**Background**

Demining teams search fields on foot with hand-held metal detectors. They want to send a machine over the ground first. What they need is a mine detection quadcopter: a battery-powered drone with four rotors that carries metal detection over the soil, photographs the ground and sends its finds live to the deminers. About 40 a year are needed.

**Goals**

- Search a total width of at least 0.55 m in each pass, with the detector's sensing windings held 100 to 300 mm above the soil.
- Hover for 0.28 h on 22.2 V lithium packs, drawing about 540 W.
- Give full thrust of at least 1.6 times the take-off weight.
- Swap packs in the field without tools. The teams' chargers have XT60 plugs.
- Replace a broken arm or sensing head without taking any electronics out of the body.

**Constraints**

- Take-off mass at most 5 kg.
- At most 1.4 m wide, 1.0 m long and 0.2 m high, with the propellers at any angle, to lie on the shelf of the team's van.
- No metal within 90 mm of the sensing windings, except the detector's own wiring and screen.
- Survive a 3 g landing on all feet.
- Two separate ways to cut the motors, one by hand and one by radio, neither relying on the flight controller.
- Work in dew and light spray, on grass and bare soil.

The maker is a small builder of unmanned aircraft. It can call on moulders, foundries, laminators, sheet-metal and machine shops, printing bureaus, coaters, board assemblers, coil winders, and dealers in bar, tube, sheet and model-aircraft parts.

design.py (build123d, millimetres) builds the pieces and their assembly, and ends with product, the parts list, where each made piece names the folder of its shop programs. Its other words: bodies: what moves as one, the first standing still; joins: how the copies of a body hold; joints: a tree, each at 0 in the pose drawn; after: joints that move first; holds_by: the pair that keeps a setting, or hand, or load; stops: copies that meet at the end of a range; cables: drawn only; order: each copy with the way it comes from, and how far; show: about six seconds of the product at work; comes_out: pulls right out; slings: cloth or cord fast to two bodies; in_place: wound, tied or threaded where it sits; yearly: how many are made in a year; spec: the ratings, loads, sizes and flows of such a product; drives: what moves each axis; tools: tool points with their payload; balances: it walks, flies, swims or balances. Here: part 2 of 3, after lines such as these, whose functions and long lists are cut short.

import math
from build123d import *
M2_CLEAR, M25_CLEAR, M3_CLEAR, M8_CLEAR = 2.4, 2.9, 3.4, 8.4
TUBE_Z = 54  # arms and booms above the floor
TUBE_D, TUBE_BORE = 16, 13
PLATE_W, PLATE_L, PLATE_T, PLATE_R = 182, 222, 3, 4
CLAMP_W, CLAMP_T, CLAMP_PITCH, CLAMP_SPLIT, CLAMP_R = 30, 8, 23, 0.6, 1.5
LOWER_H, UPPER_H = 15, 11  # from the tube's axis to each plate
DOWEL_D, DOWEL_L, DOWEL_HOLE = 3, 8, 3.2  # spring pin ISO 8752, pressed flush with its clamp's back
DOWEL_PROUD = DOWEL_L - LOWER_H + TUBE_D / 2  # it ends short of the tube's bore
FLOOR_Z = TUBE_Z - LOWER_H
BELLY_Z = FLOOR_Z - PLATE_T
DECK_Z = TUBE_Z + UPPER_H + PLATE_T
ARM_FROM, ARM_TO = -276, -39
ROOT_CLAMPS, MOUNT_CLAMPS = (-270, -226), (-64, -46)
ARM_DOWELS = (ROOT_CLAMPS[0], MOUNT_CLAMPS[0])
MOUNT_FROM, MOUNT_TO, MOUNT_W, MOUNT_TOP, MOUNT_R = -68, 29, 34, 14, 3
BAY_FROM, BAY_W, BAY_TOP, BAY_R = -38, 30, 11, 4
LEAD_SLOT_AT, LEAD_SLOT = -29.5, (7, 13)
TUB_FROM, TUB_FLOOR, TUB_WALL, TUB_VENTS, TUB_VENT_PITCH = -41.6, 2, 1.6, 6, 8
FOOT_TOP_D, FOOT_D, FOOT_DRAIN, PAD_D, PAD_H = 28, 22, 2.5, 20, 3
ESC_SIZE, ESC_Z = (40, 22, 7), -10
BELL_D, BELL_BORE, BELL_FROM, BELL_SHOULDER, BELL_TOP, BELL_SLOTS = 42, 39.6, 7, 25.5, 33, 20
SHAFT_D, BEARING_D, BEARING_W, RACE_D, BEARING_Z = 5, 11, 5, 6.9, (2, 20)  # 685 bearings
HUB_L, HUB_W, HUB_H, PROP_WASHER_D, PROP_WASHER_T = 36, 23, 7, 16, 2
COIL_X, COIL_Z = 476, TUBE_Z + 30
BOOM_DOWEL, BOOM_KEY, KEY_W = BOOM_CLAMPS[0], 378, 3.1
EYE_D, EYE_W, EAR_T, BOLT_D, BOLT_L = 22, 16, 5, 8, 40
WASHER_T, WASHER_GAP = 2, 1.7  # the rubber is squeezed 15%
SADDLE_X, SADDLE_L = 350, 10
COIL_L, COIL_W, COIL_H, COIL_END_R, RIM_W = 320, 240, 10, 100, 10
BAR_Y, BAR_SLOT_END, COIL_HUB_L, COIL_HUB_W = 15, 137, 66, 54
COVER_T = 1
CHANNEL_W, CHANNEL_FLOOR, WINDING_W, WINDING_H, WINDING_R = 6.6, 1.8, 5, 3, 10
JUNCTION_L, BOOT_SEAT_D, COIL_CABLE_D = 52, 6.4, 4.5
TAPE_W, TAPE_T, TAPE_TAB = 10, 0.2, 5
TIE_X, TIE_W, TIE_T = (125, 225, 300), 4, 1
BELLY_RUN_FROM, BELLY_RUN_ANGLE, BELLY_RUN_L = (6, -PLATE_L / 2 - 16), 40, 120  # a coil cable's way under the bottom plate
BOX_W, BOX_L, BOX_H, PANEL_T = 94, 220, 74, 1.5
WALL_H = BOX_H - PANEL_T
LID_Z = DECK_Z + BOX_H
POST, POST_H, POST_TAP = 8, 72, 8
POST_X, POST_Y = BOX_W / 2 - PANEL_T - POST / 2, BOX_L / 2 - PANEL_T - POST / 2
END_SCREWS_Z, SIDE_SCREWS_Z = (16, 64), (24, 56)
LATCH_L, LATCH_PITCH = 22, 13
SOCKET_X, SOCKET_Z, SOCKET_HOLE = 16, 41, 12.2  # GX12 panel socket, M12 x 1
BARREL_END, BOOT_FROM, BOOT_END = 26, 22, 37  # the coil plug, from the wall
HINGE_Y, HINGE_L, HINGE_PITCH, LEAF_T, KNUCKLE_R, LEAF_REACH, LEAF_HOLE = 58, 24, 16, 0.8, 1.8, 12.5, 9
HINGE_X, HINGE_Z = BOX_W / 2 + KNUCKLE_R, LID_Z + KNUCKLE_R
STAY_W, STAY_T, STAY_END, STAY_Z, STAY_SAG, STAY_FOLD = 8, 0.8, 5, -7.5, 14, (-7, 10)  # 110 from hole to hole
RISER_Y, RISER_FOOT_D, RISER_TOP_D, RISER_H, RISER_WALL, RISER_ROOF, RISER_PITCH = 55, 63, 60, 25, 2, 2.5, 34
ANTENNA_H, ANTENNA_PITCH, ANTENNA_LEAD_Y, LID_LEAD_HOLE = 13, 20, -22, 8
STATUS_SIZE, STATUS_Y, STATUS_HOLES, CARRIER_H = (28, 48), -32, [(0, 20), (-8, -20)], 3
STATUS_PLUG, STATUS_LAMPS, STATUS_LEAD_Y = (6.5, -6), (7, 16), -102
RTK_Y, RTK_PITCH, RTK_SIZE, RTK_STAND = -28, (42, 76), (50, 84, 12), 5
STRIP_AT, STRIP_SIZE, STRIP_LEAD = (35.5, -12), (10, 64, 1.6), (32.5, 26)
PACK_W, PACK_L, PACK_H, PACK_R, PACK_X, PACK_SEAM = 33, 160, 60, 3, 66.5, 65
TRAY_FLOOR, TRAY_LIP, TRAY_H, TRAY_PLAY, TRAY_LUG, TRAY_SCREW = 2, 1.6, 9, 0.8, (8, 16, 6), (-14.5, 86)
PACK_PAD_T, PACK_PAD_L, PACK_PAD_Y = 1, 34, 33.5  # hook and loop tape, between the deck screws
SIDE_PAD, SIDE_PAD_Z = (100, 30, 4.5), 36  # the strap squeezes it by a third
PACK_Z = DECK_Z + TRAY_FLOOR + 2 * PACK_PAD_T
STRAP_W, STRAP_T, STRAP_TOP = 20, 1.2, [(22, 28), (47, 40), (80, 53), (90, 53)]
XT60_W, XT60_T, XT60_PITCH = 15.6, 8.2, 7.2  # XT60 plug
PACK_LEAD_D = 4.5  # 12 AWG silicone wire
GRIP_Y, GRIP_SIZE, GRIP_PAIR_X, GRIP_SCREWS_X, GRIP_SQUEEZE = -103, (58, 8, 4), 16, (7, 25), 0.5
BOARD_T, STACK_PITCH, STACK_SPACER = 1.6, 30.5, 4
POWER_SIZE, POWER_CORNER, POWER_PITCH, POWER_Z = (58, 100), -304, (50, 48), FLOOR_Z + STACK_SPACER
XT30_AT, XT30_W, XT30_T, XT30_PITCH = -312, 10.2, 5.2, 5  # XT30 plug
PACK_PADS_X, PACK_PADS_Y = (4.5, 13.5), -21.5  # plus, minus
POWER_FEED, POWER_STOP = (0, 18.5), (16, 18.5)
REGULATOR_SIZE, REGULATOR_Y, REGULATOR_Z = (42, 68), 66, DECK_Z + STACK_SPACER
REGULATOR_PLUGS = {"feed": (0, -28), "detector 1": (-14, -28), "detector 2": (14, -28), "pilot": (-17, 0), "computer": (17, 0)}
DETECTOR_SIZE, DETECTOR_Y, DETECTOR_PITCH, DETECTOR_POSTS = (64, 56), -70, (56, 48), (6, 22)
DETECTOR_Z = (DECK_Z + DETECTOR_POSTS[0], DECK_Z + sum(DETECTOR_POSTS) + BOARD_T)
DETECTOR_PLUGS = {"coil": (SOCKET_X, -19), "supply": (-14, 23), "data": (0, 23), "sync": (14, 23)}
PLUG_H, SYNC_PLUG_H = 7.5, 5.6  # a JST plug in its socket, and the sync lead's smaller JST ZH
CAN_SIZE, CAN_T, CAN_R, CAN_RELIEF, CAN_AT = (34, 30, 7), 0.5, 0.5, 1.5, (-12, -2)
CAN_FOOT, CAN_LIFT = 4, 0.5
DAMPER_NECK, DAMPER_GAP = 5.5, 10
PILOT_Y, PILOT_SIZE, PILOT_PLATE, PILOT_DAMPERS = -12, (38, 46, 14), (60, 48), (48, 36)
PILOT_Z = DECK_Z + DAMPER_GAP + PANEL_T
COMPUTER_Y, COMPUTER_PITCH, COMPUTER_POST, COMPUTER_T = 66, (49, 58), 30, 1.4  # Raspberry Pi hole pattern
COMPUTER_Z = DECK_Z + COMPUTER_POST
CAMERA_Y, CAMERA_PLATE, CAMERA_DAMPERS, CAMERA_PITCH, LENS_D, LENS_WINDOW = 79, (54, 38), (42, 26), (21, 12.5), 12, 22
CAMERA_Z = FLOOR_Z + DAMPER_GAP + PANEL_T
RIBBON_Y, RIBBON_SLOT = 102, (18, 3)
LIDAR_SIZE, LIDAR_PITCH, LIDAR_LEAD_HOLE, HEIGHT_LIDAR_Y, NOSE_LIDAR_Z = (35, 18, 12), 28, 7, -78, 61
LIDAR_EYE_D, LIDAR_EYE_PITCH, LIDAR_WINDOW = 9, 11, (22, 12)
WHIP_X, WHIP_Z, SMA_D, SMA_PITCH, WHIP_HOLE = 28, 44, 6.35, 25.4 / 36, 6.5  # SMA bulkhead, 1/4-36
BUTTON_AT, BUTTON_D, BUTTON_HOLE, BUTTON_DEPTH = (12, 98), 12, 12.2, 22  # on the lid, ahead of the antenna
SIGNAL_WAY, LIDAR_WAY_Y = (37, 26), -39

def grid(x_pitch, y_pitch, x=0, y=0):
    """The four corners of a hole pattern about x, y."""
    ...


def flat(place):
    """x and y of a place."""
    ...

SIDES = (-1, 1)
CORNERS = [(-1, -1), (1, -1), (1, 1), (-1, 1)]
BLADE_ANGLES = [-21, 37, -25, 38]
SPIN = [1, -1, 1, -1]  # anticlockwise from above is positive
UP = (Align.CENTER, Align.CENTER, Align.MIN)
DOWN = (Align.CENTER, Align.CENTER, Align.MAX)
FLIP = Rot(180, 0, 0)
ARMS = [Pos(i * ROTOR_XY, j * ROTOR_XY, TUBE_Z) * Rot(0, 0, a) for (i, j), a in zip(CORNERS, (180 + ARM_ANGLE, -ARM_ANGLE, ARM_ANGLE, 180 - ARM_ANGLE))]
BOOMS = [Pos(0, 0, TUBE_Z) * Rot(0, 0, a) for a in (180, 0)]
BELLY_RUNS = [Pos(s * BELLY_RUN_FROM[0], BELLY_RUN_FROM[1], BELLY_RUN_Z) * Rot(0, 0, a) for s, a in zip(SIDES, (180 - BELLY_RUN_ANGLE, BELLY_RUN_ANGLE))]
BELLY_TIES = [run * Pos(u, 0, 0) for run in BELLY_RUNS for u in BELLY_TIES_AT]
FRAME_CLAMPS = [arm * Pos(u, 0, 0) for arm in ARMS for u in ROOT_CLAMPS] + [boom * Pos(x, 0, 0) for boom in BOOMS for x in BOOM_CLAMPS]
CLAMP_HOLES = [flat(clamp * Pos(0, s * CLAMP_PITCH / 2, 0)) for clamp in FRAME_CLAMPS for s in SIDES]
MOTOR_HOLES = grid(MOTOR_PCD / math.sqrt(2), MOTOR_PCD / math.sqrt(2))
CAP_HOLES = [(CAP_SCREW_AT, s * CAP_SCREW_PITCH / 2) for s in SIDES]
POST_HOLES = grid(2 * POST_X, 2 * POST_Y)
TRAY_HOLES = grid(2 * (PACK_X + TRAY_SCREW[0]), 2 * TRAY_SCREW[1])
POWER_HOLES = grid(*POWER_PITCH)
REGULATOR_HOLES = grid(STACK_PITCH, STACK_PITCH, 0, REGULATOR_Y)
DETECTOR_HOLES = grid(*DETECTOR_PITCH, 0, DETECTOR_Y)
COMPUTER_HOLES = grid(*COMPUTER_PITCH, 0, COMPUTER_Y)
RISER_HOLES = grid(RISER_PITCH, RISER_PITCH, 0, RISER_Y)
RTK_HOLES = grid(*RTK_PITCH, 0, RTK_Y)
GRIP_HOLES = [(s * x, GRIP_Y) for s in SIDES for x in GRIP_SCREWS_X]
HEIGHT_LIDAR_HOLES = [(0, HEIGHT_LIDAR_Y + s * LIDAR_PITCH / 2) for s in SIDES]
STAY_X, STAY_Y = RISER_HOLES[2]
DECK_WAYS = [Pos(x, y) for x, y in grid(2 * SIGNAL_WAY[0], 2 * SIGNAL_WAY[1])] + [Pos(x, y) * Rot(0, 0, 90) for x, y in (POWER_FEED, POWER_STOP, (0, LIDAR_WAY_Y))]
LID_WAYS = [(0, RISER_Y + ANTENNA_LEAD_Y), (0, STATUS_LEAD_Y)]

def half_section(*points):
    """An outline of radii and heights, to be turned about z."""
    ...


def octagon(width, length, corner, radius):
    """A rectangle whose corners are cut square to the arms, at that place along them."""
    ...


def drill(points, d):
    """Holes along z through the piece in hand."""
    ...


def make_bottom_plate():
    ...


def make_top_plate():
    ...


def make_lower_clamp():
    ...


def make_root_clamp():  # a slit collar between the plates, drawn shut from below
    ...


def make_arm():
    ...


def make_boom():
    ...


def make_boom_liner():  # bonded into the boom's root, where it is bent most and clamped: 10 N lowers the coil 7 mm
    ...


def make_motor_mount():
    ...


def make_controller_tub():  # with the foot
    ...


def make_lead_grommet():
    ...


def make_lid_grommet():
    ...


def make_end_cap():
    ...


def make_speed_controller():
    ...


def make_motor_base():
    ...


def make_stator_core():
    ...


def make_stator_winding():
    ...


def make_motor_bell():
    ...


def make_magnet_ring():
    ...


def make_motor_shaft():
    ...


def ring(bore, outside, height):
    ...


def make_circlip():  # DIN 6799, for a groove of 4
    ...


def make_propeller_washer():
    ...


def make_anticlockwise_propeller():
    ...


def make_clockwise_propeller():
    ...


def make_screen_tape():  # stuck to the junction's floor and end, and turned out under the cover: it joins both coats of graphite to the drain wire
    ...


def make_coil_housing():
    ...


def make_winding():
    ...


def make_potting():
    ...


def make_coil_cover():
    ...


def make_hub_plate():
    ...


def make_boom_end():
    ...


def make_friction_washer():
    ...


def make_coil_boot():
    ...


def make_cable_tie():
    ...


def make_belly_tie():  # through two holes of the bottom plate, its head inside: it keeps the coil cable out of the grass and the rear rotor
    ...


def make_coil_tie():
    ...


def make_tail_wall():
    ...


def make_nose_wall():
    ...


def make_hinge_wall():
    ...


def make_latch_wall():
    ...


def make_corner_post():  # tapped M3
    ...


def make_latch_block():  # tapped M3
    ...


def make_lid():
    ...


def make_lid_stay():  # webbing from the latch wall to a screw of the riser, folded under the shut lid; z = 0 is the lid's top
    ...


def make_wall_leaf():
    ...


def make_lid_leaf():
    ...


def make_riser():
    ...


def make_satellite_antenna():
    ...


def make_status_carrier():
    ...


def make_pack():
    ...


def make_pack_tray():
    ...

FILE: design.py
def make_lead_grip():  # two of them hold each pack's pair of leads side by side and clear of the plate, so that a pull on an XT60 spares their solder
    length, width, height = GRIP_SIZE
    with BuildPart() as grip:
        with BuildSketch():
            RectangleRounded(length, width, 1.5)
        extrude(amount=height)
        with BuildSketch(Plane.XZ):
            with Locations(*[(s * GRIP_PAIR_X, height) for s in SIDES]):
                SlotOverall(2 * PACK_LEAD_D + GRIP_SQUEEZE, PACK_LEAD_D - GRIP_SQUEEZE)
        extrude(amount=width, both=True, mode=Mode.SUBTRACT)
        chamfer([e for e in grip.edges() if abs(abs(e.center().Y) - width / 2) < 0.01 and 0 < e.center().Z < height and abs(abs(e.center().X) - GRIP_PAIR_X) < PACK_LEAD_D + 1], 0.6)
        drill([(x, 0) for x, _ in GRIP_HOLES], M3_CLEAR)
    return grip.part


def sheet(width, length, radius, thickness, holes=()):
    """A rectangle of sheet with round corners, and holes as (places, diameter)."""
    with BuildPart() as piece:
        with BuildSketch():
            RectangleRounded(width, length, radius)
        extrude(amount=thickness)
        for points, d in holes:
            drill(points, d)
    return piece.part


def make_pack_pad():  # hook tape in the tray, loop tape under the pack: two pairs hold it down with about 100 N
    return sheet(PACK_W - 1, PACK_PAD_L, PACK_R, PACK_PAD_T)


def make_side_pad():
    return sheet(*SIDE_PAD[:2], PACK_R, SIDE_PAD[2])


def make_pack_strap():  # 730 round; its ends overlap by 120 and are drawn as one band
    pack, nose = (PACK_X + PACK_W / 2 - PACK_R, PACK_L / 2 - PACK_R), (BOX_W / 2 - 1, BOX_L / 2 + 1.7 - PACK_R)
    top = [(-x, z) for x, z in STRAP_TOP[::-1]] + STRAP_TOP
    with BuildPart() as strap:
        with BuildSketch():
            for grow, mode in ((PACK_R + STRAP_T, Mode.ADD), (PACK_R, Mode.SUBTRACT)):
                with BuildSketch(mode=mode):
                    Polygon(*[(i * x, j * y) for i, j in CORNERS for x, y in (pack, nose)[::i * j]], align=None)
                    offset(amount=grow)
        extrude(amount=BOX_H)
        with BuildSketch(Plane.XZ):
            Polygon(*[(x, z - STRAP_W) for x, z in top], *top[::-1], align=None)
        extrude(amount=BOX_L, both=True, mode=Mode.INTERSECT)
    return strap.part


def keyed(width, thickness):
    """The section of an XT plug: the two corners on its minus side, +y, are cut, so that it fits one way only."""
    with BuildSketch() as section:
        Rectangle(width, thickness)
        chamfer(section.vertices().group_by(Axis.X)[-1], thickness / 4)
    return Plane.YZ * section.sketch


def xt_socket(width, thickness, grip, nose):
    """Its grip lies behind x = 0, its nose in front."""
    with BuildPart() as socket:
        extrude(keyed(width, thickness), -grip)
        extrude(keyed(width - 1.6, thickness - 1.6), nose)
    return socket.part


def xt_plug(width, thickness, length, nose):
    with BuildPart() as plug:
        extrude(keyed(width, thickness), length)
        extrude(keyed(width - 1.64, thickness - 1.64), nose + 0.3, mode=Mode.SUBTRACT)  # grips the socket's nose
    return plug.part


# ---------------------------------------------------------------- Boards and what stands in the box

def make_power_board():
    with BuildPart() as board:
        extrude(octagon(*POWER_SIZE, POWER_CORNER, 2), BOARD_T)
        drill(POWER_HOLES, 3.2)
        drill([(s * x, PACK_PADS_Y) for s in SIDES for x in PACK_PADS_X], 3.5)
        drill([flat(arm * Pos(XT30_AT, s * XT30_PITCH / 2, 0)) for arm in ARMS for s in SIDES], 1.9)
    return board.part


def make_regulator_board():
    return sheet(*REGULATOR_SIZE, 2, BOARD_T, [(grid(STACK_PITCH, STACK_PITCH), 3.2)])


def make_detector_board():
    return sheet(*DETECTOR_SIZE, 2, BOARD_T, [(grid(*DETECTOR_PITCH), 3.2)])


def make_status_board():
    return sheet(*STATUS_SIZE, 2, BOARD_T, [(STATUS_HOLES, 2.7)])


def make_shield_can():
    length, width, height = CAN_SIZE
    with BuildPart() as can:
        for plane, across, along in ((Plane.XZ, length, width), (Plane.YZ, width, length)):
            with BuildSketch(plane):
                with Locations((0, height)):
                    RectangleRounded(across, 2 * height, CAN_R + CAN_T, align=(Align.CENTER, Align.MAX))
                with Locations((0, height - CAN_T)):
                    RectangleRounded(across - 2 * CAN_T, 2 * height, CAN_R, align=(Align.CENTER, Align.MAX), mode=Mode.SUBTRACT)
                Rectangle(2 * across, 2 * height, align=(Align.CENTER, Align.MAX), mode=Mode.SUBTRACT)
            extrude(amount=along / 2 - CAN_RELIEF, both=True)
        with Locations(*grid(length + CAN_FOOT, width + CAN_FOOT)):  # each skirt stands on its ground pad by a foot, clear of the tracks that pass under it
            Box(length, width, CAN_LIFT, align=UP, mode=Mode.SUBTRACT)
    return can.part


def make_pilot_plate():
    return sheet(*PILOT_PLATE, 5, PANEL_T, [(grid(*PILOT_DAMPERS), DAMPER_NECK)])


def make_camera_plate():
    return sheet(*CAMERA_PLATE, 5, PANEL_T, [(grid(*CAMERA_DAMPERS), DAMPER_NECK), (grid(*CAMERA_PITCH), M2_CLEAR), ([(0, 0)], LENS_D + 0.2)])


def make_damper():
    neck, top = DAMPER_NECK / 2, DAMPER_GAP + PANEL_T
    with BuildPart() as damper:
        revolve(half_section((1.5, -PLATE_T - 1.5), (3, -PLATE_T - 1.5), (3.5, -PLATE_T), (neck, -PLATE_T), (neck, 0), (4, 0), (5, 3), (5, DAMPER_GAP - 3), (4, DAMPER_GAP),
                             (neck, DAMPER_GAP), (neck, top), (3.5, top), (3, top + 1.5), (1.5, top + 1.5), (1.5, DAMPER_GAP - 1.5), (3.5, DAMPER_GAP / 2), (1.5, 1.5)), Axis.Z)
    return damper.part


def cased_unit(size, sockets=()):
    """A small module in its case, with top-entry sockets."""
    with BuildPart() as unit:
        with BuildSketch():
            RectangleRounded(*size[:2], 2)
        extrude(amount=size[2])
        chamfer(unit.faces().sort_by(Axis.Z)[-1].edges(), 0.8)
        for x, y in sockets:
            with Locations((x, y, size[2])):
                Box(6.5, 4, 1, align=DOWN, mode=Mode.SUBTRACT)
    return unit.part


def make_computer():
    with BuildPart() as computer:
        with BuildSketch():
            with Locations((0, -10)):
                RectangleRounded(56, 85, 3)
        extrude(amount=COMPUTER_T)
        drill(grid(*COMPUTER_PITCH), 2.7)
        for x, y, size in ((-18, -44, (16, 21, 13.5)), (1, -46, (14, 17, 16)), (19, -46, (14, 17, 16)), (24.5, 0, (5, 51, 8.6)), (-16, -14, (22, 4, 5.6)), (0, 5, (15, 15, 2.4))):
            with Locations((x, y, COMPUTER_T)):  # network and USB sockets, pin header, camera socket, processor
                Box(*size, align=UP)
    return computer.part


def make_cooler():
    with BuildPart() as cooler:
        Box(28, 22, 9, align=UP)
        with Locations((0, 0, 2)):
            with GridLocations(4.4, 1, 6, 1):
                Box(2.8, 22, 7, align=UP, mode=Mode.SUBTRACT)
    return cooler.part


def make_rtk_receiver():
    with BuildPart() as receiver:
        with BuildSketch(Plane.XY.offset(-RTK_STAND)):
            RectangleRounded(*RTK_SIZE[:2], 3)
        extrude(amount=-RTK_SIZE[2])
        with Locations(*grid(*RTK_PITCH)):
            Cylinder(3, RTK_STAND, align=DOWN)
            Cylinder(1.25, 6, align=DOWN, mode=Mode.SUBTRACT)  # tapped M2.5
    return receiver.part


def make_camera():
    with BuildPart() as camera:
        Box(25, 24, 7, align=UP)
        Cylinder(LENS_D / 2, 6, align=DOWN)
        with Locations((0, 0, -6)):
            Cone(4, 2, 1, align=UP, mode=Mode.SUBTRACT)
        with Locations(*grid(*CAMERA_PITCH)):
            Cylinder(1, 5, align=UP, mode=Mode.SUBTRACT)  # tapped M2
    return camera.part


def make_lidar():
    with BuildPart() as lidar:
        with BuildSketch():
            RectangleRounded(*LIDAR_SIZE[:2], 5)
        extrude(amount=LIDAR_SIZE[2])
        with Locations(*[(s * LIDAR_EYE_PITCH / 2, 0, LIDAR_SIZE[2]) for s in SIDES]):
            Cylinder(LIDAR_EYE_D / 2, 1.5, align=DOWN, mode=Mode.SUBTRACT)
        drill([(s * LIDAR_PITCH / 2, 0) for s in SIDES], 2)  # tapped M2 through, to be fixed by its face or its back
    return lidar.part


def make_whip():
    with BuildPart() as whip:
        revolve(half_section((0, -9), (SMA_D / 2, -9), (SMA_D / 2, 0), (4.5, 0), (4.5, 10), (3.2, 13), (2.8, 40), (2, 42), (0, 42)), Axis.Z)
    return whip.part


def make_arming_button():  # pushed in, it latches and cuts the motors; twisted out, it lets them be armed
    r, lugs = BUTTON_D / 2, 4
    with BuildPart() as button:
        revolve(half_section((0, lugs - BUTTON_DEPTH), (r - 1, lugs - BUTTON_DEPTH), (r - 1, -10), (r, -10), (r, 0), (7.5, 0), (7.5, 2), (6, 3), (4.5, 3), (4.5, 10), (9, 11), (9, 14), (7, 16), (0, 17)), Axis.Z)
        with Locations((0, 0, -BUTTON_DEPTH)):
            Box(6, 0.6, lugs, align=UP)
    return button.part


def make_coil_socket():  # GX12: the panel's outer face is z = 0
    with BuildPart() as socket:
        revolve(half_section((0, -11), (4, -11), (4, -8), (6, -8), (6, 0), (7.5, 0), (7.5, 2), (6, 2), (6, 8), (4.6, 8), (4.6, 2), (0, 2)), Axis.Z)
    return socket.part


def make_coil_plug():
    with BuildPart() as plug:
        revolve(half_section((0, 2.5), (4.5, 2.5), (4.5, 8), (6, 8), (6, 3), (7, 3), (7.6, 3.6), (7.6, 6.5), (7.1, 7), (7.6, 7.5), (7.6, 11.4), (7, 12),
                             (6.2, 12), (6.2, BOOT_FROM - 1), (5.6, BOOT_FROM), (4.6, BOOT_FROM), (4.6, BARREL_END), (0, BARREL_END)), Axis.Z)
    return plug.part


def make_plug_boot():
    with BuildPart() as boot:
        bore = COIL_CABLE_D / 2  # stretched over the cable
        revolve(half_section((4.6, BOOT_FROM), (5.6, BOOT_FROM), (5.6, 27), (4.8, 28), (5.2, 29), (4.4, 31), (3.6, BOOT_END), (bore, BOOT_END), (bore, BARREL_END), (4.6, BARREL_END)), Axis.Z)
    return boot.part


# ---------------------------------------------------------------- Standard parts

def screw(d, length, head_d, head_h, key, point=None):
    """A button or pan head screw; key is its hexagon socket."""
    tip_r, tip_l = point or (0.38 * d, 0.12 * d)
    with BuildPart() as piece:
        with BuildSketch(Plane.XZ):
            with BuildLine():
                Polyline((0.25 * head_d, head_h), (0, head_h), (0, -length), (tip_r, -length), (d / 2, tip_l - length), (d / 2, 0), (head_d / 2, 0), (head_d / 2, 0.25 * head_h))
                SagittaArc((head_d / 2, 0.25 * head_h), (0.25 * head_d, head_h), -0.04 * head_d)
            make_face()
        revolve(axis=Axis.Z)
        with BuildSketch(Plane.XY.offset(head_h)):
            RegularPolygon(key / 2, 6, major_radius=False)
        extrude(amount=-0.6 * head_h, mode=Mode.SUBTRACT)
    return piece.part


def cap_screw(d, length, head_d, key):
    with BuildPart() as piece:
        revolve(half_section((0, -length), (0.38 * d, -length), (d / 2, 0.12 * d - length), (d / 2, 0), (head_d / 2, 0), (head_d / 2, 0.9 * d), (0.46 * head_d, d), (0, d)), Axis.Z)
        with BuildSketch(Plane.XY.offset(d)):
            RegularPolygon(key / 2, 6, major_radius=False)
        extrude(amount=-0.55 * d, mode=Mode.SUBTRACT)
    return piece.part


def hexagon(d, flats, height, collar=0, stud=0, tapped=None):
    """A nut, or a hexagon spacer; collar is a lock nut's insert, stud a thread below z = 0, tapped the depth of a blind thread."""
    with BuildPart() as piece:
        with BuildSketch():
            RegularPolygon(flats / 2, 6, major_radius=False)
        extrude(amount=height)
        if collar:
            with Locations((0, 0, height)):
                Cone(0.47 * flats, 0.4 * flats, collar, align=UP)
        if stud:
            Cylinder(d / 2, stud, align=DOWN)
        if tapped != 0:
            with Locations((0, 0, height + collar)):
                Cylinder(d / 2, tapped or height + collar, align=DOWN, mode=Mode.SUBTRACT)
    return piece.part


def make_wing_nut():
    with BuildPart() as nut:
        Cone(8, 6.5, 9, align=UP)
        with BuildSketch(Plane.XZ):
            Polygon((5, 1), (8, 1), (16, 10), (16, 14), (12, 16), (5, 9), align=None)
            mirror(about=Plane.YZ)
        extrude(amount=1.6, both=True)
        Hole(BOLT_D / 2)
    return nut.part


def make_dowel():  # 3.3 to 3.5 as sold, drawn as it is sprung into its hole
    with BuildPart() as dowel:
        Cylinder(DOWEL_D / 2 + 0.02, DOWEL_L, align=DOWN)
        chamfer(dowel.edges().filter_by(GeomType.CIRCLE), 0.3)
        Hole(DOWEL_D / 2 - 0.6)
        Box(DOWEL_D, 0.4, 2 * DOWEL_L, align=(Align.MIN, Align.CENTER, Align.CENTER), mode=Mode.SUBTRACT)
    return dowel.part


def make_foot_pad():
    with BuildPart() as pad:
        Cone(0.42 * PAD_D, PAD_D / 2, PAD_H, align=DOWN)
    return pad.part


# ---------------------------------------------------------------- Places

MOTORS = [arm * Pos(0, 0, MOUNT_TOP) for arm in ARMS]
BELLS = [Pos(motor.position) * Rot(0, 0, a) for motor, a in zip(MOTORS, BLADE_ANGLES)]
TIP_CLAMPS = [arm * Pos(u, 0, 0) for arm in ARMS for u in MOUNT_CLAMPS]
DOWELS = [place * Pos(u, 0, DOWEL_PROUD - TUBE_D / 2) for places, along in ((ARMS, ARM_DOWELS), (BOOMS, [BOOM_DOWEL])) for place in places for u in along]
XT30S = [arm * Pos(XT30_AT + 9, 0, POWER_Z + BOARD_T + XT30_T / 2 - TUBE_Z) for arm in ARMS]
COILS = [boom * Pos(COIL_X, 0, COIL_Z - TUBE_Z) for boom in BOOMS]
WINDINGS = [Pos(0, 0, CHANNEL_FLOOR - COIL_H), Pos(0, 0, CHANNEL_FLOOR - COIL_H + WINDING_H) * Rot(0, 0, 180)]  # the second lies across the first
PIVOTS = [Pos(s * COIL_X, 0, TUBE_Z) * Rot(90, 0, 0) for s in SIDES]
EAR_FACE = EYE_W / 2 + WASHER_GAP + EAR_T
TAIL = Location(Plane.XZ.offset(BOX_L / 2)) * Pos(0, DECK_Z, 0)  # the walls' outer faces, with z out of the box
NOSE = Rot(0, 0, 180) * TAIL
RIGHT = Location(Plane.YZ.offset(BOX_W / 2)) * Pos(0, DECK_Z, 0)
LEFT = Rot(0, 0, 180) * RIGHT
INNER = Pos(0, 0, -PANEL_T)
SOCKETS = [TAIL * Pos(s * SOCKET_X, SOCKET_Z, 0) for s in SIDES]
WHIPS = [NOSE * Pos(-s * WHIP_X, WHIP_Z, 0) for s in SIDES]
LIDARS = [Pos(0, HEIGHT_LIDAR_Y, FLOOR_Z + LIDAR_SIZE[2]) * FLIP * Rot(0, 0, 90), NOSE * Pos(0, NOSE_LIDAR_Z, 0)]
BUTTON, STAY_FOOT = Pos(*BUTTON_AT, LID_Z), LEFT * Pos(-STAY_Y, BOX_H + STAY_Z)
HINGES = [Pos(HINGE_X, s * HINGE_Y, HINGE_Z) for s in SIDES]
HANGING = Rot(0, 90, 0) * Rot(0, 0, 180)  # turns a leaf down onto the wall
LEAF_SCREWS = [hinge * turn * Pos(-LEAF_HOLE, s * HINGE_PITCH / 2, LEAF_T - KNUCKLE_R) for turn in (HANGING, Pos()) for hinge in HINGES for s in SIDES]
PACKS = [Rot(0, 0, a) * Pos(PACK_X, 0, 0) for a in (180, 0)]
XT60S = [Pos(-56, -135, TUBE_Z + 6) * Rot(45, 0, 0) * Rot(0, 0, -35), Pos(42, -135, TUBE_Z + 12) * Rot(45, 0, 0) * Rot(0, 0, 215)]
PILOT_SOCKETS = {"radio": (-12, 16), "lidar": (4, 16), "computer": (12, 16), "receiver": (12, 8), "rtk": (12, 0), "status": (12, -8), "height": (0, -13)}

if __name__ == "__main__":
    m3 = {n: screw(3, n, 5.7, 1.65, 2) for n in (8, 14, 16, 20, 22)}
    m25 = {n: screw(2.5, n, 4.7, 1.4, 1.5) for n in (6, 10)}
    m2x5, m2x6, m2x8, tapping = screw(2, 5, 4, 1.6, 1.3), cap_screw(2, 6, 3.8, 1.5), cap_screw(2, 8, 3.8, 1.5), screw(2.9, 9.5, 5.5, 2.4, 2, point=(0.3, 2.3))
    m3_nut, m25_nut, m2_nut, m6_nut = hexagon(3, 5.5, 2.4, collar=1.6), hexagon(2.5, 5, 2), hexagon(2, 4, 1.6), hexagon(6, 10, 5.2, collar=1.8)
    outer_ring, inner_ring = ring(RACE_D + 0.5, BEARING_D, BEARING_W), ring(SHAFT_D, RACE_D, BEARING_W)
    stack_spacer, winding, pack_pad = ring(3.2, 6, STACK_SPACER), make_winding(), make_pack_pad()
    STACKS = [Pos(x, y, FLOOR_Z) for x, y in POWER_HOLES] + [Pos(x, y, DECK_Z) for x, y in REGULATOR_HOLES]
    UNDER_DECK, UNDER_LID = DECK_Z - PLATE_T, LID_Z - PANEL_T

    def at(places, piece):
        return [place * piece for place in places]

    def on(points, z, turn=Pos()):
        return [Pos(x, y, z) * turn for x, y in points]

    def each(places, *offsets):
        return [place * offset for place in places for offset in offsets]

    assembly = Compound(children=[
        Pos(0, 0, BELLY_Z) * make_bottom_plate(),  # Bottom plate-1
        Pos(0, 0, UNDER_DECK) * make_top_plate(),  # Top plate-1
        *at(FRAME_CLAMPS, make_root_clamp()),  # Root clamp
        *at(TIP_CLAMPS, make_lower_clamp()),  # Lower clamp
        *at(DOWELS, make_dowel()),  # Dowel
        *at(on(CLAMP_HOLES[::2], BELLY_Z, FLIP), m3[8]),  # Belly screw
        *at(on(CLAMP_HOLES[1::2], BELLY_Z, FLIP), m3[22]),  # Pinch screw
        *at(on(CLAMP_HOLES, DECK_Z), m3[8]),  # Deck screw
        *at(each(TIP_CLAMPS, *[Pos(0, s * CLAMP_PITCH / 2, MOUNT_TOP) for s in SIDES]), m3[20]),  # Clamp screw
        *at(ARMS, make_arm()),  # Arm
        *at(ARMS, make_motor_mount()),  # Motor mount
        *at(each(ARMS, Pos(LEAD_SLOT_AT, 0, BAY_TOP)) + each([Pos(0, 0, UNDER_DECK)], *DECK_WAYS), make_lead_grommet()),  # Lead grommet
        *at(ARMS, make_controller_tub()),  # Controller tub
        *at(ARMS, make_end_cap()),  # End cap
        *at(each(ARMS, *on(CAP_HOLES, MOUNT_TOP), *on(CAP_HOLES, -LOWER_H - TUB_FLOOR, FLIP)), tapping),  # Cap screw
        *at(each(ARMS, *on([(MOUNT_CLAMPS[1], s * CLAMP_PITCH / 2) for s in SIDES], -LOWER_H - TUB_FLOOR, FLIP)), m3[8]),  # Tub screw
        *at(each(ARMS, Pos(0, 0, PAD_H - TUBE_Z)), make_foot_pad()),  # Foot pad
        *at(each(ARMS, Pos(0, 0, ESC_Z)), make_speed_controller()),  # Speed controller
        *at(MOTORS, make_motor_base()),  # Motor base
        *at(MOTORS, make_stator_core()),  # Stator core
        *at(MOTORS, make_stator_winding()),  # Stator winding
        *at(each(MOTORS, *[Pos(0, 0, z) for z in BEARING_Z]), outer_ring),  # Bearing outer ring
        *at(each(BELLS, *[Pos(0, 0, z) for z in BEARING_Z]), inner_ring),  # Bearing inner ring
        *at(BELLS, make_motor_shaft()),  # Motor shaft
        *at(each(BELLS, Pos(0, 0, BEARING_Z[0] - 0.72)), make_circlip()),  # Circlip
        *at(BELLS, make_motor_bell()),  # Motor bell
        *at(BELLS, make_magnet_ring()),  # Magnet ring
        *at(each(ARMS, *on(MOTOR_HOLES, BAY_TOP, FLIP)), m3[8]),  # Motor screw
        *at(each(BELLS[::2], Pos(0, 0, BELL_TOP)), make_anticlockwise_propeller()),  # Anticlockwise propeller
        *at(each(BELLS[1::2], Pos(0, 0, BELL_TOP)), make_clockwise_propeller()),  # Clockwise propeller
        *at(each(BELLS, Pos(0, 0, BELL_TOP + HUB_H)), make_propeller_washer()),  # Propeller washer
        *at(each(BELLS, Pos(0, 0, BELL_TOP + HUB_H + PROP_WASHER_T)), m6_nut),  # Propeller nut
        *at(BOOMS, make_boom()),  # Boom
        *at(BOOMS, make_boom_liner()),  # Boom liner
        *at(BOOMS, make_boom_end()),  # Boom end
        *at(COILS, make_coil_housing()),  # Coil housing
        *at(each(COILS, WINDINGS[0]), winding),  # Transmit winding
        *at(each(COILS, WINDINGS[1]), winding),  # Receive winding
        *at(COILS, make_screen_tape()),  # Screen tape
        *at(COILS, make_potting()),  # Potting
        *at(each(COILS, Pos(0, 0, -COVER_T)), make_coil_cover()),  # Coil cover
        *at(COILS, make_hub_plate()),  # Hub plate
        *at(each(COILS, Pos(-COIL_HUB_L / 2, 0, -(COIL_H + COVER_T) / 2) * Rot(0, -90, 0)), make_coil_boot()),  # Coil boot
        *at(each(PIVOTS, Pos(0, 0, EYE_W / 2), Pos(0, 0, -EYE_W / 2 - WASHER_T)), make_friction_washer()),  # Friction washer
        *at(each(PIVOTS, FLIP * Pos(0, 0, EAR_FACE)), hexagon(BOLT_D, 13, 5.3, stud=BOLT_L, tapped=0)),  # Coil bolt
        *at(each(PIVOTS, Pos(0, 0, EAR_FACE)), make_wing_nut()),  # Wing nut
        *at(each(BOOMS, Pos(SADDLE_X, 0, 0)), make_coil_tie()),  # Coil tie
        *at(each(BOOMS, *[Pos(x, 0, 0) for x in TIE_X]), make_cable_tie()),  # Cable tie
        *at(BELLY_TIES, make_belly_tie()),  # Belly tie
        Pos(0, 0, POWER_Z) * make_power_board(),  # Power board-1
        *at(XT30S, xt_socket(XT30_W, XT30_T, 11, 5)),  # Controller socket
        *at(XT30S, xt_plug(XT30_W, XT30_T, 11, 5)),  # Controller plug
        Pos(0, REGULATOR_Y, REGULATOR_Z) * make_regulator_board(),  # Regulator board-1
        *at(STACKS, stack_spacer),  # Board spacer
        *at(each(STACKS, Pos(0, 0, STACK_SPACER + BOARD_T)), m3[14]),  # Board screw
        *at(each(STACKS, Pos(0, 0, -PLATE_T) * FLIP), m3_nut),  # Board nut
        *at(on(POST_HOLES, DECK_Z), make_corner_post()),  # Corner post
        *at(on(POST_HOLES, UNDER_DECK, FLIP), m3[8]),  # Post screw
        TAIL * INNER * make_tail_wall(),  # Tail wall-1
        NOSE * INNER * make_nose_wall(),  # Nose wall-1
        RIGHT * INNER * make_hinge_wall(),  # Hinge wall-1
        LEFT * INNER * make_latch_wall(),  # Latch wall-1
        *at(each([TAIL, NOSE], *[Pos(s * POST_X, z) for s in SIDES for z in END_SCREWS_Z]) + each([RIGHT, LEFT], *[Pos(s * POST_Y, z) for s in SIDES for z in SIDE_SCREWS_Z]), m3[8]),  # Wall screw
        Pos(-POST_X, 0, UNDER_LID - POST / 2) * make_latch_block(),  # Latch block-1
        *at(each([LEFT], *[Pos(s * LATCH_PITCH / 2, WALL_H - POST / 2) for s in SIDES]), m3[8]),  # Latch screw
        Pos(0, 0, UNDER_LID) * make_lid(),  # Lid-1
        *at(on(LID_WAYS, UNDER_LID), make_lid_grommet()),  # Lid grommet
        Pos(-POST_X, 0, LID_Z) * m3[8],  # Lid screw-1
        *at(each(HINGES, HANGING), make_wall_leaf()),  # Wall leaf
        *at(HINGES, make_lid_leaf()),  # Lid leaf
        *at(LEAF_SCREWS, m2x5),  # Hinge screw
        *at(each(LEAF_SCREWS, Pos(0, 0, -LEAF_T - PANEL_T) * FLIP), m2_nut),  # Hinge nut
        Pos(0, RISER_Y, LID_Z) * make_riser(),  # Riser-1
        *at([Pos(x, y, UNDER_LID - STAY_T * ((x, y) == (STAY_X, STAY_Y))) * FLIP for x, y in RISER_HOLES], tapping),  # Riser screw
        Pos(0, STAY_Y, LID_Z) * make_lid_stay(),  # Lid stay-1
        STAY_FOOT * m3[8],  # Stay screw-1
        STAY_FOOT * Pos(0, 0, -PANEL_T - STAY_T) * FLIP * m3_nut,  # Stay nut-1
        Pos(0, RISER_Y, LID_Z + RISER_H) * make_satellite_antenna(),  # Satellite antenna-1
        *at(on(grid(ANTENNA_PITCH, ANTENNA_PITCH, 0, RISER_Y), LID_Z + RISER_H - RISER_ROOF, FLIP), m25[6]),  # Antenna screw
        Pos(0, RTK_Y, UNDER_LID) * make_rtk_receiver(),  # RTK receiver-1
        *at(on(RTK_HOLES, LID_Z), m25[6]),  # Receiver screw
        Pos(0, STATUS_Y, LID_Z) * make_status_carrier(),  # Status carrier-1
        Pos(0, STATUS_Y, LID_Z + CARRIER_H) * make_status_board(),  # Status board-1
        *at(each([Pos(0, STATUS_Y)], *on(STATUS_HOLES, LID_Z + CARRIER_H + BOARD_T)), m25[10]),  # Status screw
        *at(each([Pos(0, STATUS_Y)], *on(STATUS_HOLES, UNDER_LID, FLIP)), m25_nut),  # Status nut
        Pos(*STRIP_AT, LID_Z) * sheet(*STRIP_SIZE[:2], 1, STRIP_SIZE[2]),  # Data antenna-1
        *at(SOCKETS, make_coil_socket()),  # Coil socket
        *at(each(SOCKETS, INNER * FLIP), hexagon(12, 15, 2.5)),  # Socket nut
        *at(SOCKETS, make_coil_plug()),  # Coil plug
        *at(SOCKETS, make_plug_boot()),  # Plug boot
        *at(WHIPS, make_whip()),  # Whip antenna

        *at(each(WHIPS, INNER * FLIP), hexagon(SMA_D, 8, 2)),  # Whip nut
        BUTTON * make_arming_button(),  # Arming button-1
        BUTTON * INNER * FLIP * hexagon(BUTTON_D, 14, 2.5),  # Button nut-1
        *at(LIDARS, make_lidar()),  # Lidar
        *at(on(HEIGHT_LIDAR_HOLES, BELLY_Z, FLIP) + [LIDARS[1] * Pos(s * LIDAR_PITCH / 2, 0, -PANEL_T) * FLIP for s in SIDES], m2x8),  # Lidar screw
        LEFT * Pos(-47, WHIP_Z) * INNER * FLIP * cased_unit((50, 26, 10)),  # Telemetry radio-1
        RIGHT * Pos(50, WHIP_Z - 3) * INNER * FLIP * cased_unit((20, 14, 6)),  # Control receiver-1
        *at(on(grid(*PILOT_DAMPERS, 0, PILOT_Y), DECK_Z) + on(grid(*CAMERA_DAMPERS, 0, CAMERA_Y), FLOOR_Z), make_damper()),  # Damper
        Pos(0, PILOT_Y, PILOT_Z - PANEL_T) * make_pilot_plate(),  # Pilot plate-1
        Pos(0, PILOT_Y, PILOT_Z) * cased_unit(PILOT_SIZE, PILOT_SOCKETS.values()),  # Flight controller-1
        Pos(0, CAMERA_Y, CAMERA_Z - PANEL_T) * make_camera_plate(),  # Camera plate-1
        Pos(0, CAMERA_Y, CAMERA_Z) * make_camera(),  # Camera-1
        *at(on(grid(*CAMERA_PITCH, 0, CAMERA_Y), CAMERA_Z - PANEL_T, FLIP), m2x6),  # Camera screw
        *at(on(COMPUTER_HOLES, DECK_Z), hexagon(2.5, 5, COMPUTER_POST)),  # Computer post
        Pos(0, COMPUTER_Y, COMPUTER_Z) * make_computer(),  # Computer-1
        Pos(0, COMPUTER_Y + 1, COMPUTER_Z + COMPUTER_T + 2.4) * make_cooler(),  # Cooler-1
        *at(on(COMPUTER_HOLES, UNDER_DECK, FLIP) + on(COMPUTER_HOLES, COMPUTER_Z + COMPUTER_T), m25[6]),  # Computer screw
        *at(on(DETECTOR_HOLES, DECK_Z), ring(3.2, 6, DETECTOR_POSTS[0])),  # Detector spacer
        *at(on(DETECTOR_HOLES, DETECTOR_Z[0] + BOARD_T), hexagon(3, 5.5, DETECTOR_POSTS[1])),  # Detector post
        *at([Pos(0, DETECTOR_Y, z) for z in DETECTOR_Z], make_detector_board()),  # Detector board
        *at([Pos(CAN_AT[0], DETECTOR_Y + CAN_AT[1], z + BOARD_T) for z in DETECTOR_Z], make_shield_can()),  # Shield can
        *at(on(DETECTOR_HOLES, UNDER_DECK, FLIP), m3[16]),  # Stack screw
        *at(on(DETECTOR_HOLES, DETECTOR_Z[1] + BOARD_T), m3[8]),  # Detector screw
        *at(each(PACKS, Pos(0, 0, DECK_Z)), make_pack_tray()),  # Pack tray
        *at(on(TRAY_HOLES, DECK_Z + TRAY_LUG[2]), m3[14]),  # Tray screw
        *at(on(TRAY_HOLES, UNDER_DECK, FLIP), m3_nut),  # Tray nut
        *at([Pos(0, GRIP_Y, FLOOR_Z), Pos(0, GRIP_Y, FLOOR_Z + 2 * GRIP_SIZE[2]) * FLIP], make_lead_grip()),  # Lead grip
        *at(on(GRIP_HOLES, BELLY_Z, FLIP), m3[16]),  # Grip screw
        *at(on(GRIP_HOLES, FLOOR_Z + 2 * GRIP_SIZE[2]), m3_nut),  # Grip nut
        *at(each(PACKS, *[Pos(0, s * PACK_PAD_Y, DECK_Z + TRAY_FLOOR) for s in SIDES]), pack_pad),  # Pack pad
        *at(each(PACKS, *[Pos(0, s * PACK_PAD_Y, PACK_Z - PACK_PAD_T) for s in SIDES]), pack_pad),  # Loop pad
        *at(each([LEFT, RIGHT], Pos(0, SIDE_PAD_Z)), make_side_pad()),  # Side pad
        *at(each(PACKS, Pos(0, 0, PACK_Z)), make_pack()),  # Pack
        Pos(0, 0, DECK_Z) * make_pack_strap(),  # Pack strap-1
        *at(each(XT60S, Pos(-4, 0, 0)), xt_socket(XT60_W, XT60_T, 8, 7.5)),  # Pack socket
        *at(each(XT60S, Pos(-4, 0, 0)), xt_plug(XT60_W, XT60_T, 16, 7.5)),  # Pack plug
    ])


# ---------------------------------------------------------------- Wiring
# Rails
#   22.2 V, 82 A at full throttle: two 6S packs in parallel, each through its XT60, 12 AWG silicone leads (55 A) and a 50 A fuse on the power board. Pulling the XT60s isolates the craft.
#   22.2 V, 80 A, motor rail: through the power board's MOSFET switch, then a 30 A fuse and an XT30 (30 A) for each arm; plus is on the XT30's flat side.
#   22.2 V, 1.7 A: from ahead of that switch, through a 3 A fuse to the regulator board, whose three converters each limit their own current.
#   An electrolytic capacitor ahead of the switch damps the pack leads, which would ring with the converters' ceramic inputs as a pack is plugged in.
#   5 V, 3 A (1.3 A taken): for the flight controller alone, whose current-limited ports feed the radios, lidars, RTK receiver and status board.
#   5 V, 4 A (1.6 A taken, 3 A at the peak): fused on its own, for the computer and its camera.
#   12 V, 1 A: fused on its own, for the two detector boards.
# Stop
#   The switch conducts only while the arming button's contact on the lid is closed and the control receiver's cut output is low.
#   Either cuts the motor rail without the flight controller; so does a broken button lead. In flight the radio is used, on the ground the button, from above.
# Loads
#   Each motor (9 A in hover, 20 A peak): three 18 AWG silicone phase leads from its 40 A controller, which measures the phase current and limits it to 20 A;
#   the controller by its XT30 and 16 AWG leads through the arm, and a DShot lead from the flight controller. The controllers sense the rotors by back-EMF and brake them electrically.
#   Each pack's two leads run as a touching pair along the bottom plate, 33 below the lower preamplifier.
#   Each coil: a four-core screened cable from its GX12 socket, and a link from that to its detector board; the boards share a sync lead and report to the computer.
#   No two sockets of a detector board are alike: coil JST XH 5, supply PH 2, data PH 3, sync ZH 2.
#   The cable's screen is the fifth pin, ground; in the coil a drain wire takes it to the tape on the graphite coats.
#   The transmit winding (0.29 mH) takes 500 pulses a second of 1.8 A for 55 us; its flyback is clamped at 175 V, which the plugs bear, and cuts the field in 3 us.
#   Camera: flat cable to the computer. Lidars, radios, RTK receiver, status board, computer: a multi-core lead each (5 V, ground, data) from the flight controller.
#   Antennas: a coaxial lead each. The compass in the satellite antenna reports through the RTK receiver.

BLACK, RED, GREY = "black rubber", "#d0202a plastic", "grey plastic"


def spot(place, *offset):
    """A point given in a place's own coordinates."""
    return (place * Pos(*offset)).position


def cable(d, finish, corners, on_lid=0):
    """A cable along straight runs, with bends of over three diameters; its first on_lid corners move with the lid."""
    corners = [Vector(c) for c in corners]
    ways = [(b - a).normalized() for a, b in zip(corners, corners[1:])]
    points = [(0, corners[0], ways[0])]
    for k, (before, after) in enumerate(zip(ways, ways[1:]), 1):
        reach = 3.2 * d * math.tan(math.radians(before.get_angle(after)) / 2)
        points += [(k, corners[k] - before * reach, before), (k, corners[k] + after * reach, after)]
    points.append((len(ways), corners[-1], ways[-1]))
    return {"d": d, "finish": finish, "through": [["lid" if k < on_lid else "frame", [round(v, 2) for v in p], [round(v, 3) for v in way]] for k, p, way in points]}


def rise(start, level, end, *between):
    """Up from one top-entry socket, across at a level, and down into another."""
    return [start, (*start[:2], level), *between, (*end[:2], level), end]


def pilot(name):
    x, y = PILOT_SOCKETS[name]
    return x, PILOT_Y + y, PILOT_Z + PILOT_SIZE[2] - 1


def regulator(name):
    x, y = REGULATOR_PLUGS[name]
    return x, REGULATOR_Y + y, REGULATOR_Z + BOARD_T + PLUG_H


def detector(k, name):
    x, y = DETECTOR_PLUGS[name]
    return x, DETECTOR_Y + y, DETECTOR_Z[k] + BOARD_T + (SYNC_PLUG_H if name == "sync" else PLUG_H)


def stop_way(x, level=10):
    """Down through the deck into the power board's stop socket."""
    return [(POWER_STOP[0] + x, POWER_STOP[1], z) for z in (DECK_Z + level, POWER_Z + BOARD_T + PLUG_H)]


def header(y):
    return COMPUTER_PITCH[0] / 2, COMPUTER_Y + y, COMPUTER_Z + 10


def above(point, level):
    return (*point[:2], level)


LOW, SIDE_ENTRY, MIDDLE, HIGH = DECK_Z + 22, PILOT_Z + 8, DECK_Z + 45.5, DECK_Z + 51.5  # levels at which the leads run in the box
LEAD_Z = LID_Z + CARRIER_H + BOARD_T + 2.5
cables = []
for arm, xt30, (i, j) in zip(ARMS, XT30S, CORNERS):
    esc_end, esc_top = -ESC_SIZE[0] / 2, ESC_Z + ESC_SIZE[2]
    for v, colour in ((-XT30_PITCH / 2, RED), (XT30_PITCH / 2, BLACK)):
        cables.append(cable(3, colour, [spot(xt30, 11, v, 0), spot(xt30, 15, v, 0), spot(arm, ARM_FROM - 2, v, -2), spot(arm, ARM_TO + 1, v, -2), spot(arm, esc_end - 6, v, esc_top - 3.5), spot(arm, esc_end, v, esc_top - 3.5)]))
    for v in (-2.6, 0, 2.6):
        cables.append(cable(2.3, BLACK, [spot(arm, -BELL_D / 2 - 1, v, MOUNT_TOP + 3.7), spot(arm, LEAD_SLOT_AT - 0.5, v, MOUNT_TOP + 3.7), spot(arm, LEAD_SLOT_AT - 0.5, v, 2.6), spot(arm, 8, v, 2.6), spot(arm, 14, v, esc_top)]))
    y, (wx, wy) = PILOT_Y + 8 * j, SIGNAL_WAY
    cables.append(cable(2, GREY, [(i * PILOT_SIZE[0] / 2, y, SIDE_ENTRY), (i * wx, y, SIDE_ENTRY - 0.5), *([(i * wx, j * wy, SIDE_ENTRY - 1)] if j > 0 else [(i * wx, j * wy, SIDE_ENTRY - 8)]), (i * wx, j * wy, TUBE_Z + 3),
                                  spot(arm, ARM_FROM - 20, 0, 3), spot(arm, ARM_TO + 1, 0, 3), spot(arm, esc_end - 7, 7, esc_top - 2), spot(arm, esc_end, 7, esc_top - 2)]))
for s, xt60 in zip(SIDES, XT60S):
    for side, colour, pad in zip(SIDES, (RED, BLACK), PACK_PADS_X):
        v, grip, low, high = side * XT60_PITCH / 2, GRIP_PAIR_X + side * PACK_LEAD_D / 2, FLOOR_Z + GRIP_SIZE[2], FLOOR_Z + 20.5
        x, z = s * (PACK_X + 6.5 + 3 * s * side), PACK_Z + 8
        cables.append(cable(PACK_LEAD_D, colour, [(x, -PACK_L / 2, z), (x, -PACK_L / 2 - 20, z), spot(xt60, -27, v, 0), spot(xt60, -12, v, 0)]))
        cables.append(cable(PACK_LEAD_D, colour, [spot(xt60, 12, v, 0), spot(xt60, 36 - v, v, 0), (s * grip, GRIP_Y - 14, low), (s * grip, -72, low), (s * grip, -48, high),
                                                  (s * pad, PACK_PADS_Y, high), (s * pad, PACK_PADS_Y, POWER_Z + BOARD_T)]))
for s, boom, socket, run in zip(SIDES, BOOMS, SOCKETS, BELLY_RUNS):
    r, slot = (TUBE_D + COIL_CABLE_D) / 2 + 0.2, COIL_Z - TUBE_Z - (COIL_H + COVER_T) / 2
    wound = [(s * (TIE_X[0] + 12 + 76 * k / 8), (r + 1) * math.sin(k * math.pi / 4), TUBE_Z + (r + 1 * (0 < k < 8)) * math.cos(k * math.pi / 4)) for k in range(9)]
    cables.append(cable(COIL_CABLE_D, BLACK, [spot(socket, 0, 0, BARREL_END), spot(socket, 0, 0, 55), (s * 7, -BOX_L / 2 - 44, DECK_Z + 8), run.position, spot(run, BELLY_RUN_L, 0, 0), (s * 102, -18, TUBE_Z + r - 2),
                                              (s * (TIE_X[0] - 9), 0, TUBE_Z + r), *wound, spot(boom, TIE_X[2] + 6, 0, r), spot(boom, SADDLE_X - 10, 23, 5), spot(boom, SADDLE_X + 12, 23, 5), spot(boom, SADDLE_X + 36, 3, 14),
                                              spot(boom, COIL_X - 68, 0, slot), spot(boom, COIL_X - JUNCTION_L / 2 + 2, 0, slot)]))
for coil in COILS:
    tape = CHANNEL_FLOOR - COIL_H + TAPE_T
    cables.append(cable(0.6, "tin", [spot(coil, 2 - JUNCTION_L / 2, 0, -(COIL_H + COVER_T) / 2), spot(coil, 0, 0, tape + 0.3), spot(coil, JUNCTION_L / 2 - TAPE_TAB, 0, tape + 0.3)]))  # drain wire
    for side, place in zip(SIDES, WINDINGS):
        for x in (-10, -4):
            z = place.position.Z + WINDING_H / 2
            cables.append(cable(1, RED, [spot(coil, 2 - JUNCTION_L / 2, side, -(COIL_H + COVER_T) / 2), spot(coil, x, side, z), spot(coil, x, side * (BAR_Y - WINDING_W / 2), z)]))
cables += [
    cable(3, RED, rise((*POWER_FEED, POWER_Z + BOARD_T + PLUG_H), LOW + 1.5, regulator("feed"))),
    cable(2, RED, [regulator("pilot"), above(regulator("pilot"), SIDE_ENTRY + 1), (-6, 48, SIDE_ENTRY + 1), (-6, PILOT_Y + PILOT_SIZE[1] / 2, SIDE_ENTRY + 1)]),
    cable(2, RED, rise(regulator("computer"), LOW, header(0))[:2] + [(38, COMPUTER_Y, LOW), (38, COMPUTER_Y + 6, HIGH), above(header(6), HIGH), header(6)]),
    cable(2, RED, rise(regulator("detector 1"), LOW + 2, detector(0, "supply"), (-32, 20, LOW + 2), (-32, -32, LOW + 2))),
    cable(2, RED, [regulator("detector 2"), above(regulator("detector 2"), LOW + 2), (32, 20, LOW + 2), (32, -8, LOW + 2), (24, -30, MIDDLE), above(detector(1, "supply"), MIDDLE), detector(1, "supply")]),
    cable(2, GREY, [detector(0, "data"), above(detector(0, "data"), LOW), (14, LIDAR_WAY_Y, LOW), (14, LIDAR_WAY_Y, HIGH + 2.5), above(header(-6), HIGH + 2.5), header(-6)]),
    cable(2, GREY, rise(detector(1, "data"), HIGH, header(-12))),
    cable(2, GREY, [detector(0, "sync"), above(detector(0, "sync"), LOW), (37, -56, LOW), (37, -56, MIDDLE), above(detector(1, "sync"), MIDDLE), detector(1, "sync")]),
    cable(2, BLACK, [spot(SOCKETS[1], 0, 0, -11), spot(SOCKETS[1], 0, 0, -18), spot(SOCKETS[1], 20, 0, -18), spot(SOCKETS[1], 20, 14, -21), above(detector(1, "coil"), DECK_Z + SOCKET_Z + 14), detector(1, "coil")]),
    cable(2, BLACK, [spot(SOCKETS[0], 0, 0, -11), spot(SOCKETS[0], 0, 0, -22), spot(SOCKETS[0], -22, 0, -22), (-SOCKET_X - 22, -88, LOW), above(detector(0, "coil"), LOW), detector(0, "coil")]),
    cable(2, GREY, rise(pilot("computer"), HIGH - 2.5, header(-18))),
    cable(2, GREY, [pilot("radio"), above(pilot("radio"), MIDDLE - 4), above((-40, pilot("radio")[1]), MIDDLE - 4), (-40, 22, MIDDLE - 4)]),
    cable(2, GREY, [pilot("receiver"), above(pilot("receiver"), MIDDLE - 5), above((42.5, pilot("receiver")[1]), MIDDLE - 5), (42.5, 40, MIDDLE - 5)]),
    cable(2, RED, [spot(BUTTON, 3, 0, 2 - BUTTON_DEPTH), spot(BUTTON, 21, 0, 4 - BUTTON_DEPTH), (37, 80, LID_Z - 15), (37, 33, LID_Z - 18), (37, 33, DECK_Z + 10), *stop_way(2)], on_lid=3),
    cable(2, GREY, [(42.5, 46, DECK_Z + WHIP_Z - 10), (42.5, 46, DECK_Z + 16), (42, 22, DECK_Z + 15), *stop_way(-2, 15)]),
    cable(2, GREY, [pilot("lidar"), above(pilot("lidar"), HIGH), (0, 80, HIGH), spot(LIDARS[1], 0, 0, -14), spot(LIDARS[1], 0, 0, 0)]),
    cable(2, GREY, [spot(LIDARS[0], 0, 0, 0), spot(LIDARS[0], 0, 0, -7), (0, LIDAR_WAY_Y, TUBE_Z + 4), (0, LIDAR_WAY_Y, MIDDLE - 10), above(pilot("height"), MIDDLE - 10), pilot("height")]),
    cable(2, BLACK, [(-40, 72, DECK_Z + WHIP_Z), (-40, 79, DECK_Z + WHIP_Z), spot(WHIPS[0], 0, 0, -19), spot(WHIPS[0], 0, 0, -9)]),
    cable(2, BLACK, [(42.5, 60, DECK_Z + WHIP_Z), (42.5, 78, DECK_Z + WHIP_Z), spot(WHIPS[1], 0, 0, -17), spot(WHIPS[1], 0, 0, -9)]),
    cable(0.5, "white plastic", [(0, CAMERA_Y + 12, CAMERA_Z + 5), (0, RIBBON_Y, CAMERA_Z + 5), (0, RIBBON_Y, DECK_Z + 6), (-16, RIBBON_Y, COMPUTER_Z), (-16, RIBBON_Y, HIGH), (-16, COMPUTER_Y - 14, HIGH), (-16, COMPUTER_Y - 14, COMPUTER_Z + 7)]),
    *[cable(d, colour, [(x, RISER_Y + ANTENNA_LEAD_Y, LID_Z + RISER_H), (x, RISER_Y + ANTENNA_LEAD_Y, LID_Z - 12), (x, RTK_Y + RTK_SIZE[1] / 2, LID_Z - 12)], on_lid=3)
      for d, colour, x in ((2.5, BLACK, -1.2), (2, GREY, 1.4))],
    cable(2, GREY, [(RTK_SIZE[0] / 2, -44, LID_Z - 12), (38, -44, LID_Z - 12), (40, 14, LID_Z - 10), (35, 14, MIDDLE + 1), (35, -12, MIDDLE - 1), above(pilot("rtk"), MIDDLE - 2), pilot("rtk")], on_lid=2),
    cable(2.5, BLACK, [(STATUS_PLUG[0], STATUS_Y + STATUS_PLUG[1] - 3, LEAD_Z), (STATUS_PLUG[0], -62, LEAD_Z), (0, -80, LID_Z + 3), (0, STATUS_LEAD_Y + 12, LID_Z + 8), (0, STATUS_LEAD_Y, LID_Z + 8.5), (0, STATUS_LEAD_Y, LID_Z - 11), (33, -92, LID_Z - 11),
                       (42, -8, LID_Z - 16), (41, -8, MIDDLE - 9), (34, -26, MIDDLE - 9), above(pilot("status"), MIDDLE - 9), pilot("status")], on_lid=7),
    cable(1.2, BLACK, [(STRIP_LEAD[0], STRIP_AT[1] + STRIP_SIZE[1] / 2, LID_Z + 1.4), (*STRIP_LEAD, LID_Z + 2.4), (*STRIP_LEAD, LID_Z - 10), (41, 86, LID_Z - 8), (24, 85, HIGH + 4), (10, 85, HIGH), (10, 85, COMPUTER_Z + COMPUTER_T)], on_lid=3),
]


# ---------------------------------------------------------------- Product

def copies(name, numbers):
    return [f"{name}-{n}" for n in (range(1, numbers + 1) if isinstance(numbers, int) else numbers)]


def share(name, count, k):
    """The k-th set of that many copies."""
    return copies(name, range(k * count + 1, (k + 1) * count + 1))


def made(name, material, finish):
    return {name: {"folder": name.lower().replace(" ", "_"), "material": material, "finish": finish}}


def bought(name, what, material, finish, grams, **more):
    return {name: {"bought": what, "material": material, "finish": finish, "grams": grams, **more}}


def standard(what, *names, finish="stainless steel"):
    return {name: {"bought": what, "finish": finish} for name in names}


def threads(d, pitch, points, start, end, male=False):
    return [{"male": male, "d": d, "pitch": pitch, "from": [x, y, start], "to": [x, y, end]} for x, y in points]


def put(names, way=(0, 0, 1), travel=30, **more):
    return {"put": [names] if isinstance(names, str) else names, "from": [round(v, 4) for v in way], "travel": travel, **more}


def way(place, *direction):
    """A direction given in a place's own coordinates."""
    return spot(place, *direction) - place.position


CENTRE, BELOW = [(0, 0)], (0, 0, -1)
LAMINATE, ALUMINIUM, CARBON, NYLON, ANODISED = "phenolic laminate", "aluminium 6061-T6", "#24272d plastic", "#1d1f24 plastic", "#1b1c20 anodised"
MOTOR, HINGE = "brushless outrunner motor 3515, 400 rpm/V, 22.2 V 450 W, with 685 bearings", "stainless butt hinge 24 x 25"
STATOR_PARTS = {"Motor base": 1, "Stator core": 1, "Stator winding": 1, "Bearing outer ring": 2}
ROTOR_PARTS = {"Motor bell": 1, "Magnet ring": 1, "Motor shaft": 1, "Circlip": 1, "Bearing inner ring": 2}
DECK_GROMMETS = copies("Lead grommet", range(5, 5 + len(DECK_WAYS)))
ROOT_DOWELS = [(f"Dowel-{d}", f"Root clamp-{2 * k + 1}") for k, d in enumerate((1, 3, 5, 7, 9, 10))]
PROPELLERS = [f"{'Anticlockwise' if spin > 0 else 'Clockwise'} propeller-{k // 2 + 1}" for k, spin in enumerate(SPIN)]


def parts(table, k):
    return [copy for name, count in table.items() for copy in share(name, count, k)]


def arm_steps(k):
    n = k + 1
    return [put(f"Motor mount-{n}"), put(f"Lead grommet-{n}"), put(parts(STATOR_PARTS, k) + parts(ROTOR_PARTS, k)), put(share("Motor screw", 4, k), BELOW), put(f"Arm-{n}", BELOW),
            {"group": f"dowel clamp {n}", "steps": [put(f"Lower clamp-{2 * n - 1}"), put(f"Dowel-{2 * n}", BELOW)]}, put([f"@dowel clamp {n}"], BELOW), put(f"Lower clamp-{2 * n}", BELOW),
            put(share("Clamp screw", 4, k)), put(f"End cap-{n}", way(ARMS[k], 1, 0, 0)), put(share("Cap screw", 2, 2 * k)),
            {"group": f"tub {n}", "steps": [put(f"Controller tub-{n}"), put(f"Speed controller-{n}"), put(f"Foot pad-{n}", BELOW)]}, put([f"@tub {n}"], BELOW),
            put(share("Cap screw", 2, 2 * k + 1) + share("Tub screw", 2, k), BELOW)]


def boom_steps(k):
    n, inward = k + 1, way(BOOMS[k], -1, 0, 0)
    return [put(f"Coil housing-{n}"), put(f"Screen tape-{n}"), put(f"Transmit winding-{n}"), put(f"Receive winding-{n}"), put(f"Coil boot-{n}", inward, 10),
            {"put": [f"Potting-{n}"], "in_place": "poured"}, put(f"Coil cover-{n}"), put(f"Hub plate-{n}"),
            {"group": f"eye {n}", "steps": [put(f"Boom end-{n}"), put(f"Boom-{n}", inward, 80), put(f"Boom liner-{n}", inward, 190), put(f"Friction washer-{2 * k + 1}", (0, -1, 0)), put(f"Friction washer-{2 * n}", (0, 1, 0))]},
            put([f"@eye {n}"], BELOW), put(f"Coil bolt-{n}", (0, 1, 0), 45), put(f"Wing nut-{n}", (0, -1, 0)), {"put": [f"Coil tie-{n}"], "in_place": "tied"}]


def tube_steps(group, steps, place, k):
    """A finished arm or boom slides into its two root clamps as far as the pin, and their screws are drawn up; it comes out the same way, with the deck left on."""
    return [{"group": group, "steps": steps}, put([f"@{group}"], way(place, 1, 0, 0), 65), put(share("Pinch screw", 2, k), BELOW)]


def detector_steps(n):
    return [{"group": f"detector {n}", "steps": [put(f"Detector board-{n}"), put(f"Shield can-{n}")]}, put([f"@detector {n}"])]


product = {
    "name": "Mine detection quadcopter",
    "yearly": 40,
    "pieces": {
        **{n: v for name in ("Bottom plate", "Top plate", "Tail wall", "Nose wall", "Hinge wall", "Latch wall", "Pilot plate", "Camera plate", "Boom") for n, v in made(name, LAMINATE, CARBON).items()},
        **made("Lid", LAMINATE, "#4a5260 plastic"),
        **made("Arm", "aluminium 7075-T6", "#24272d anodised"),
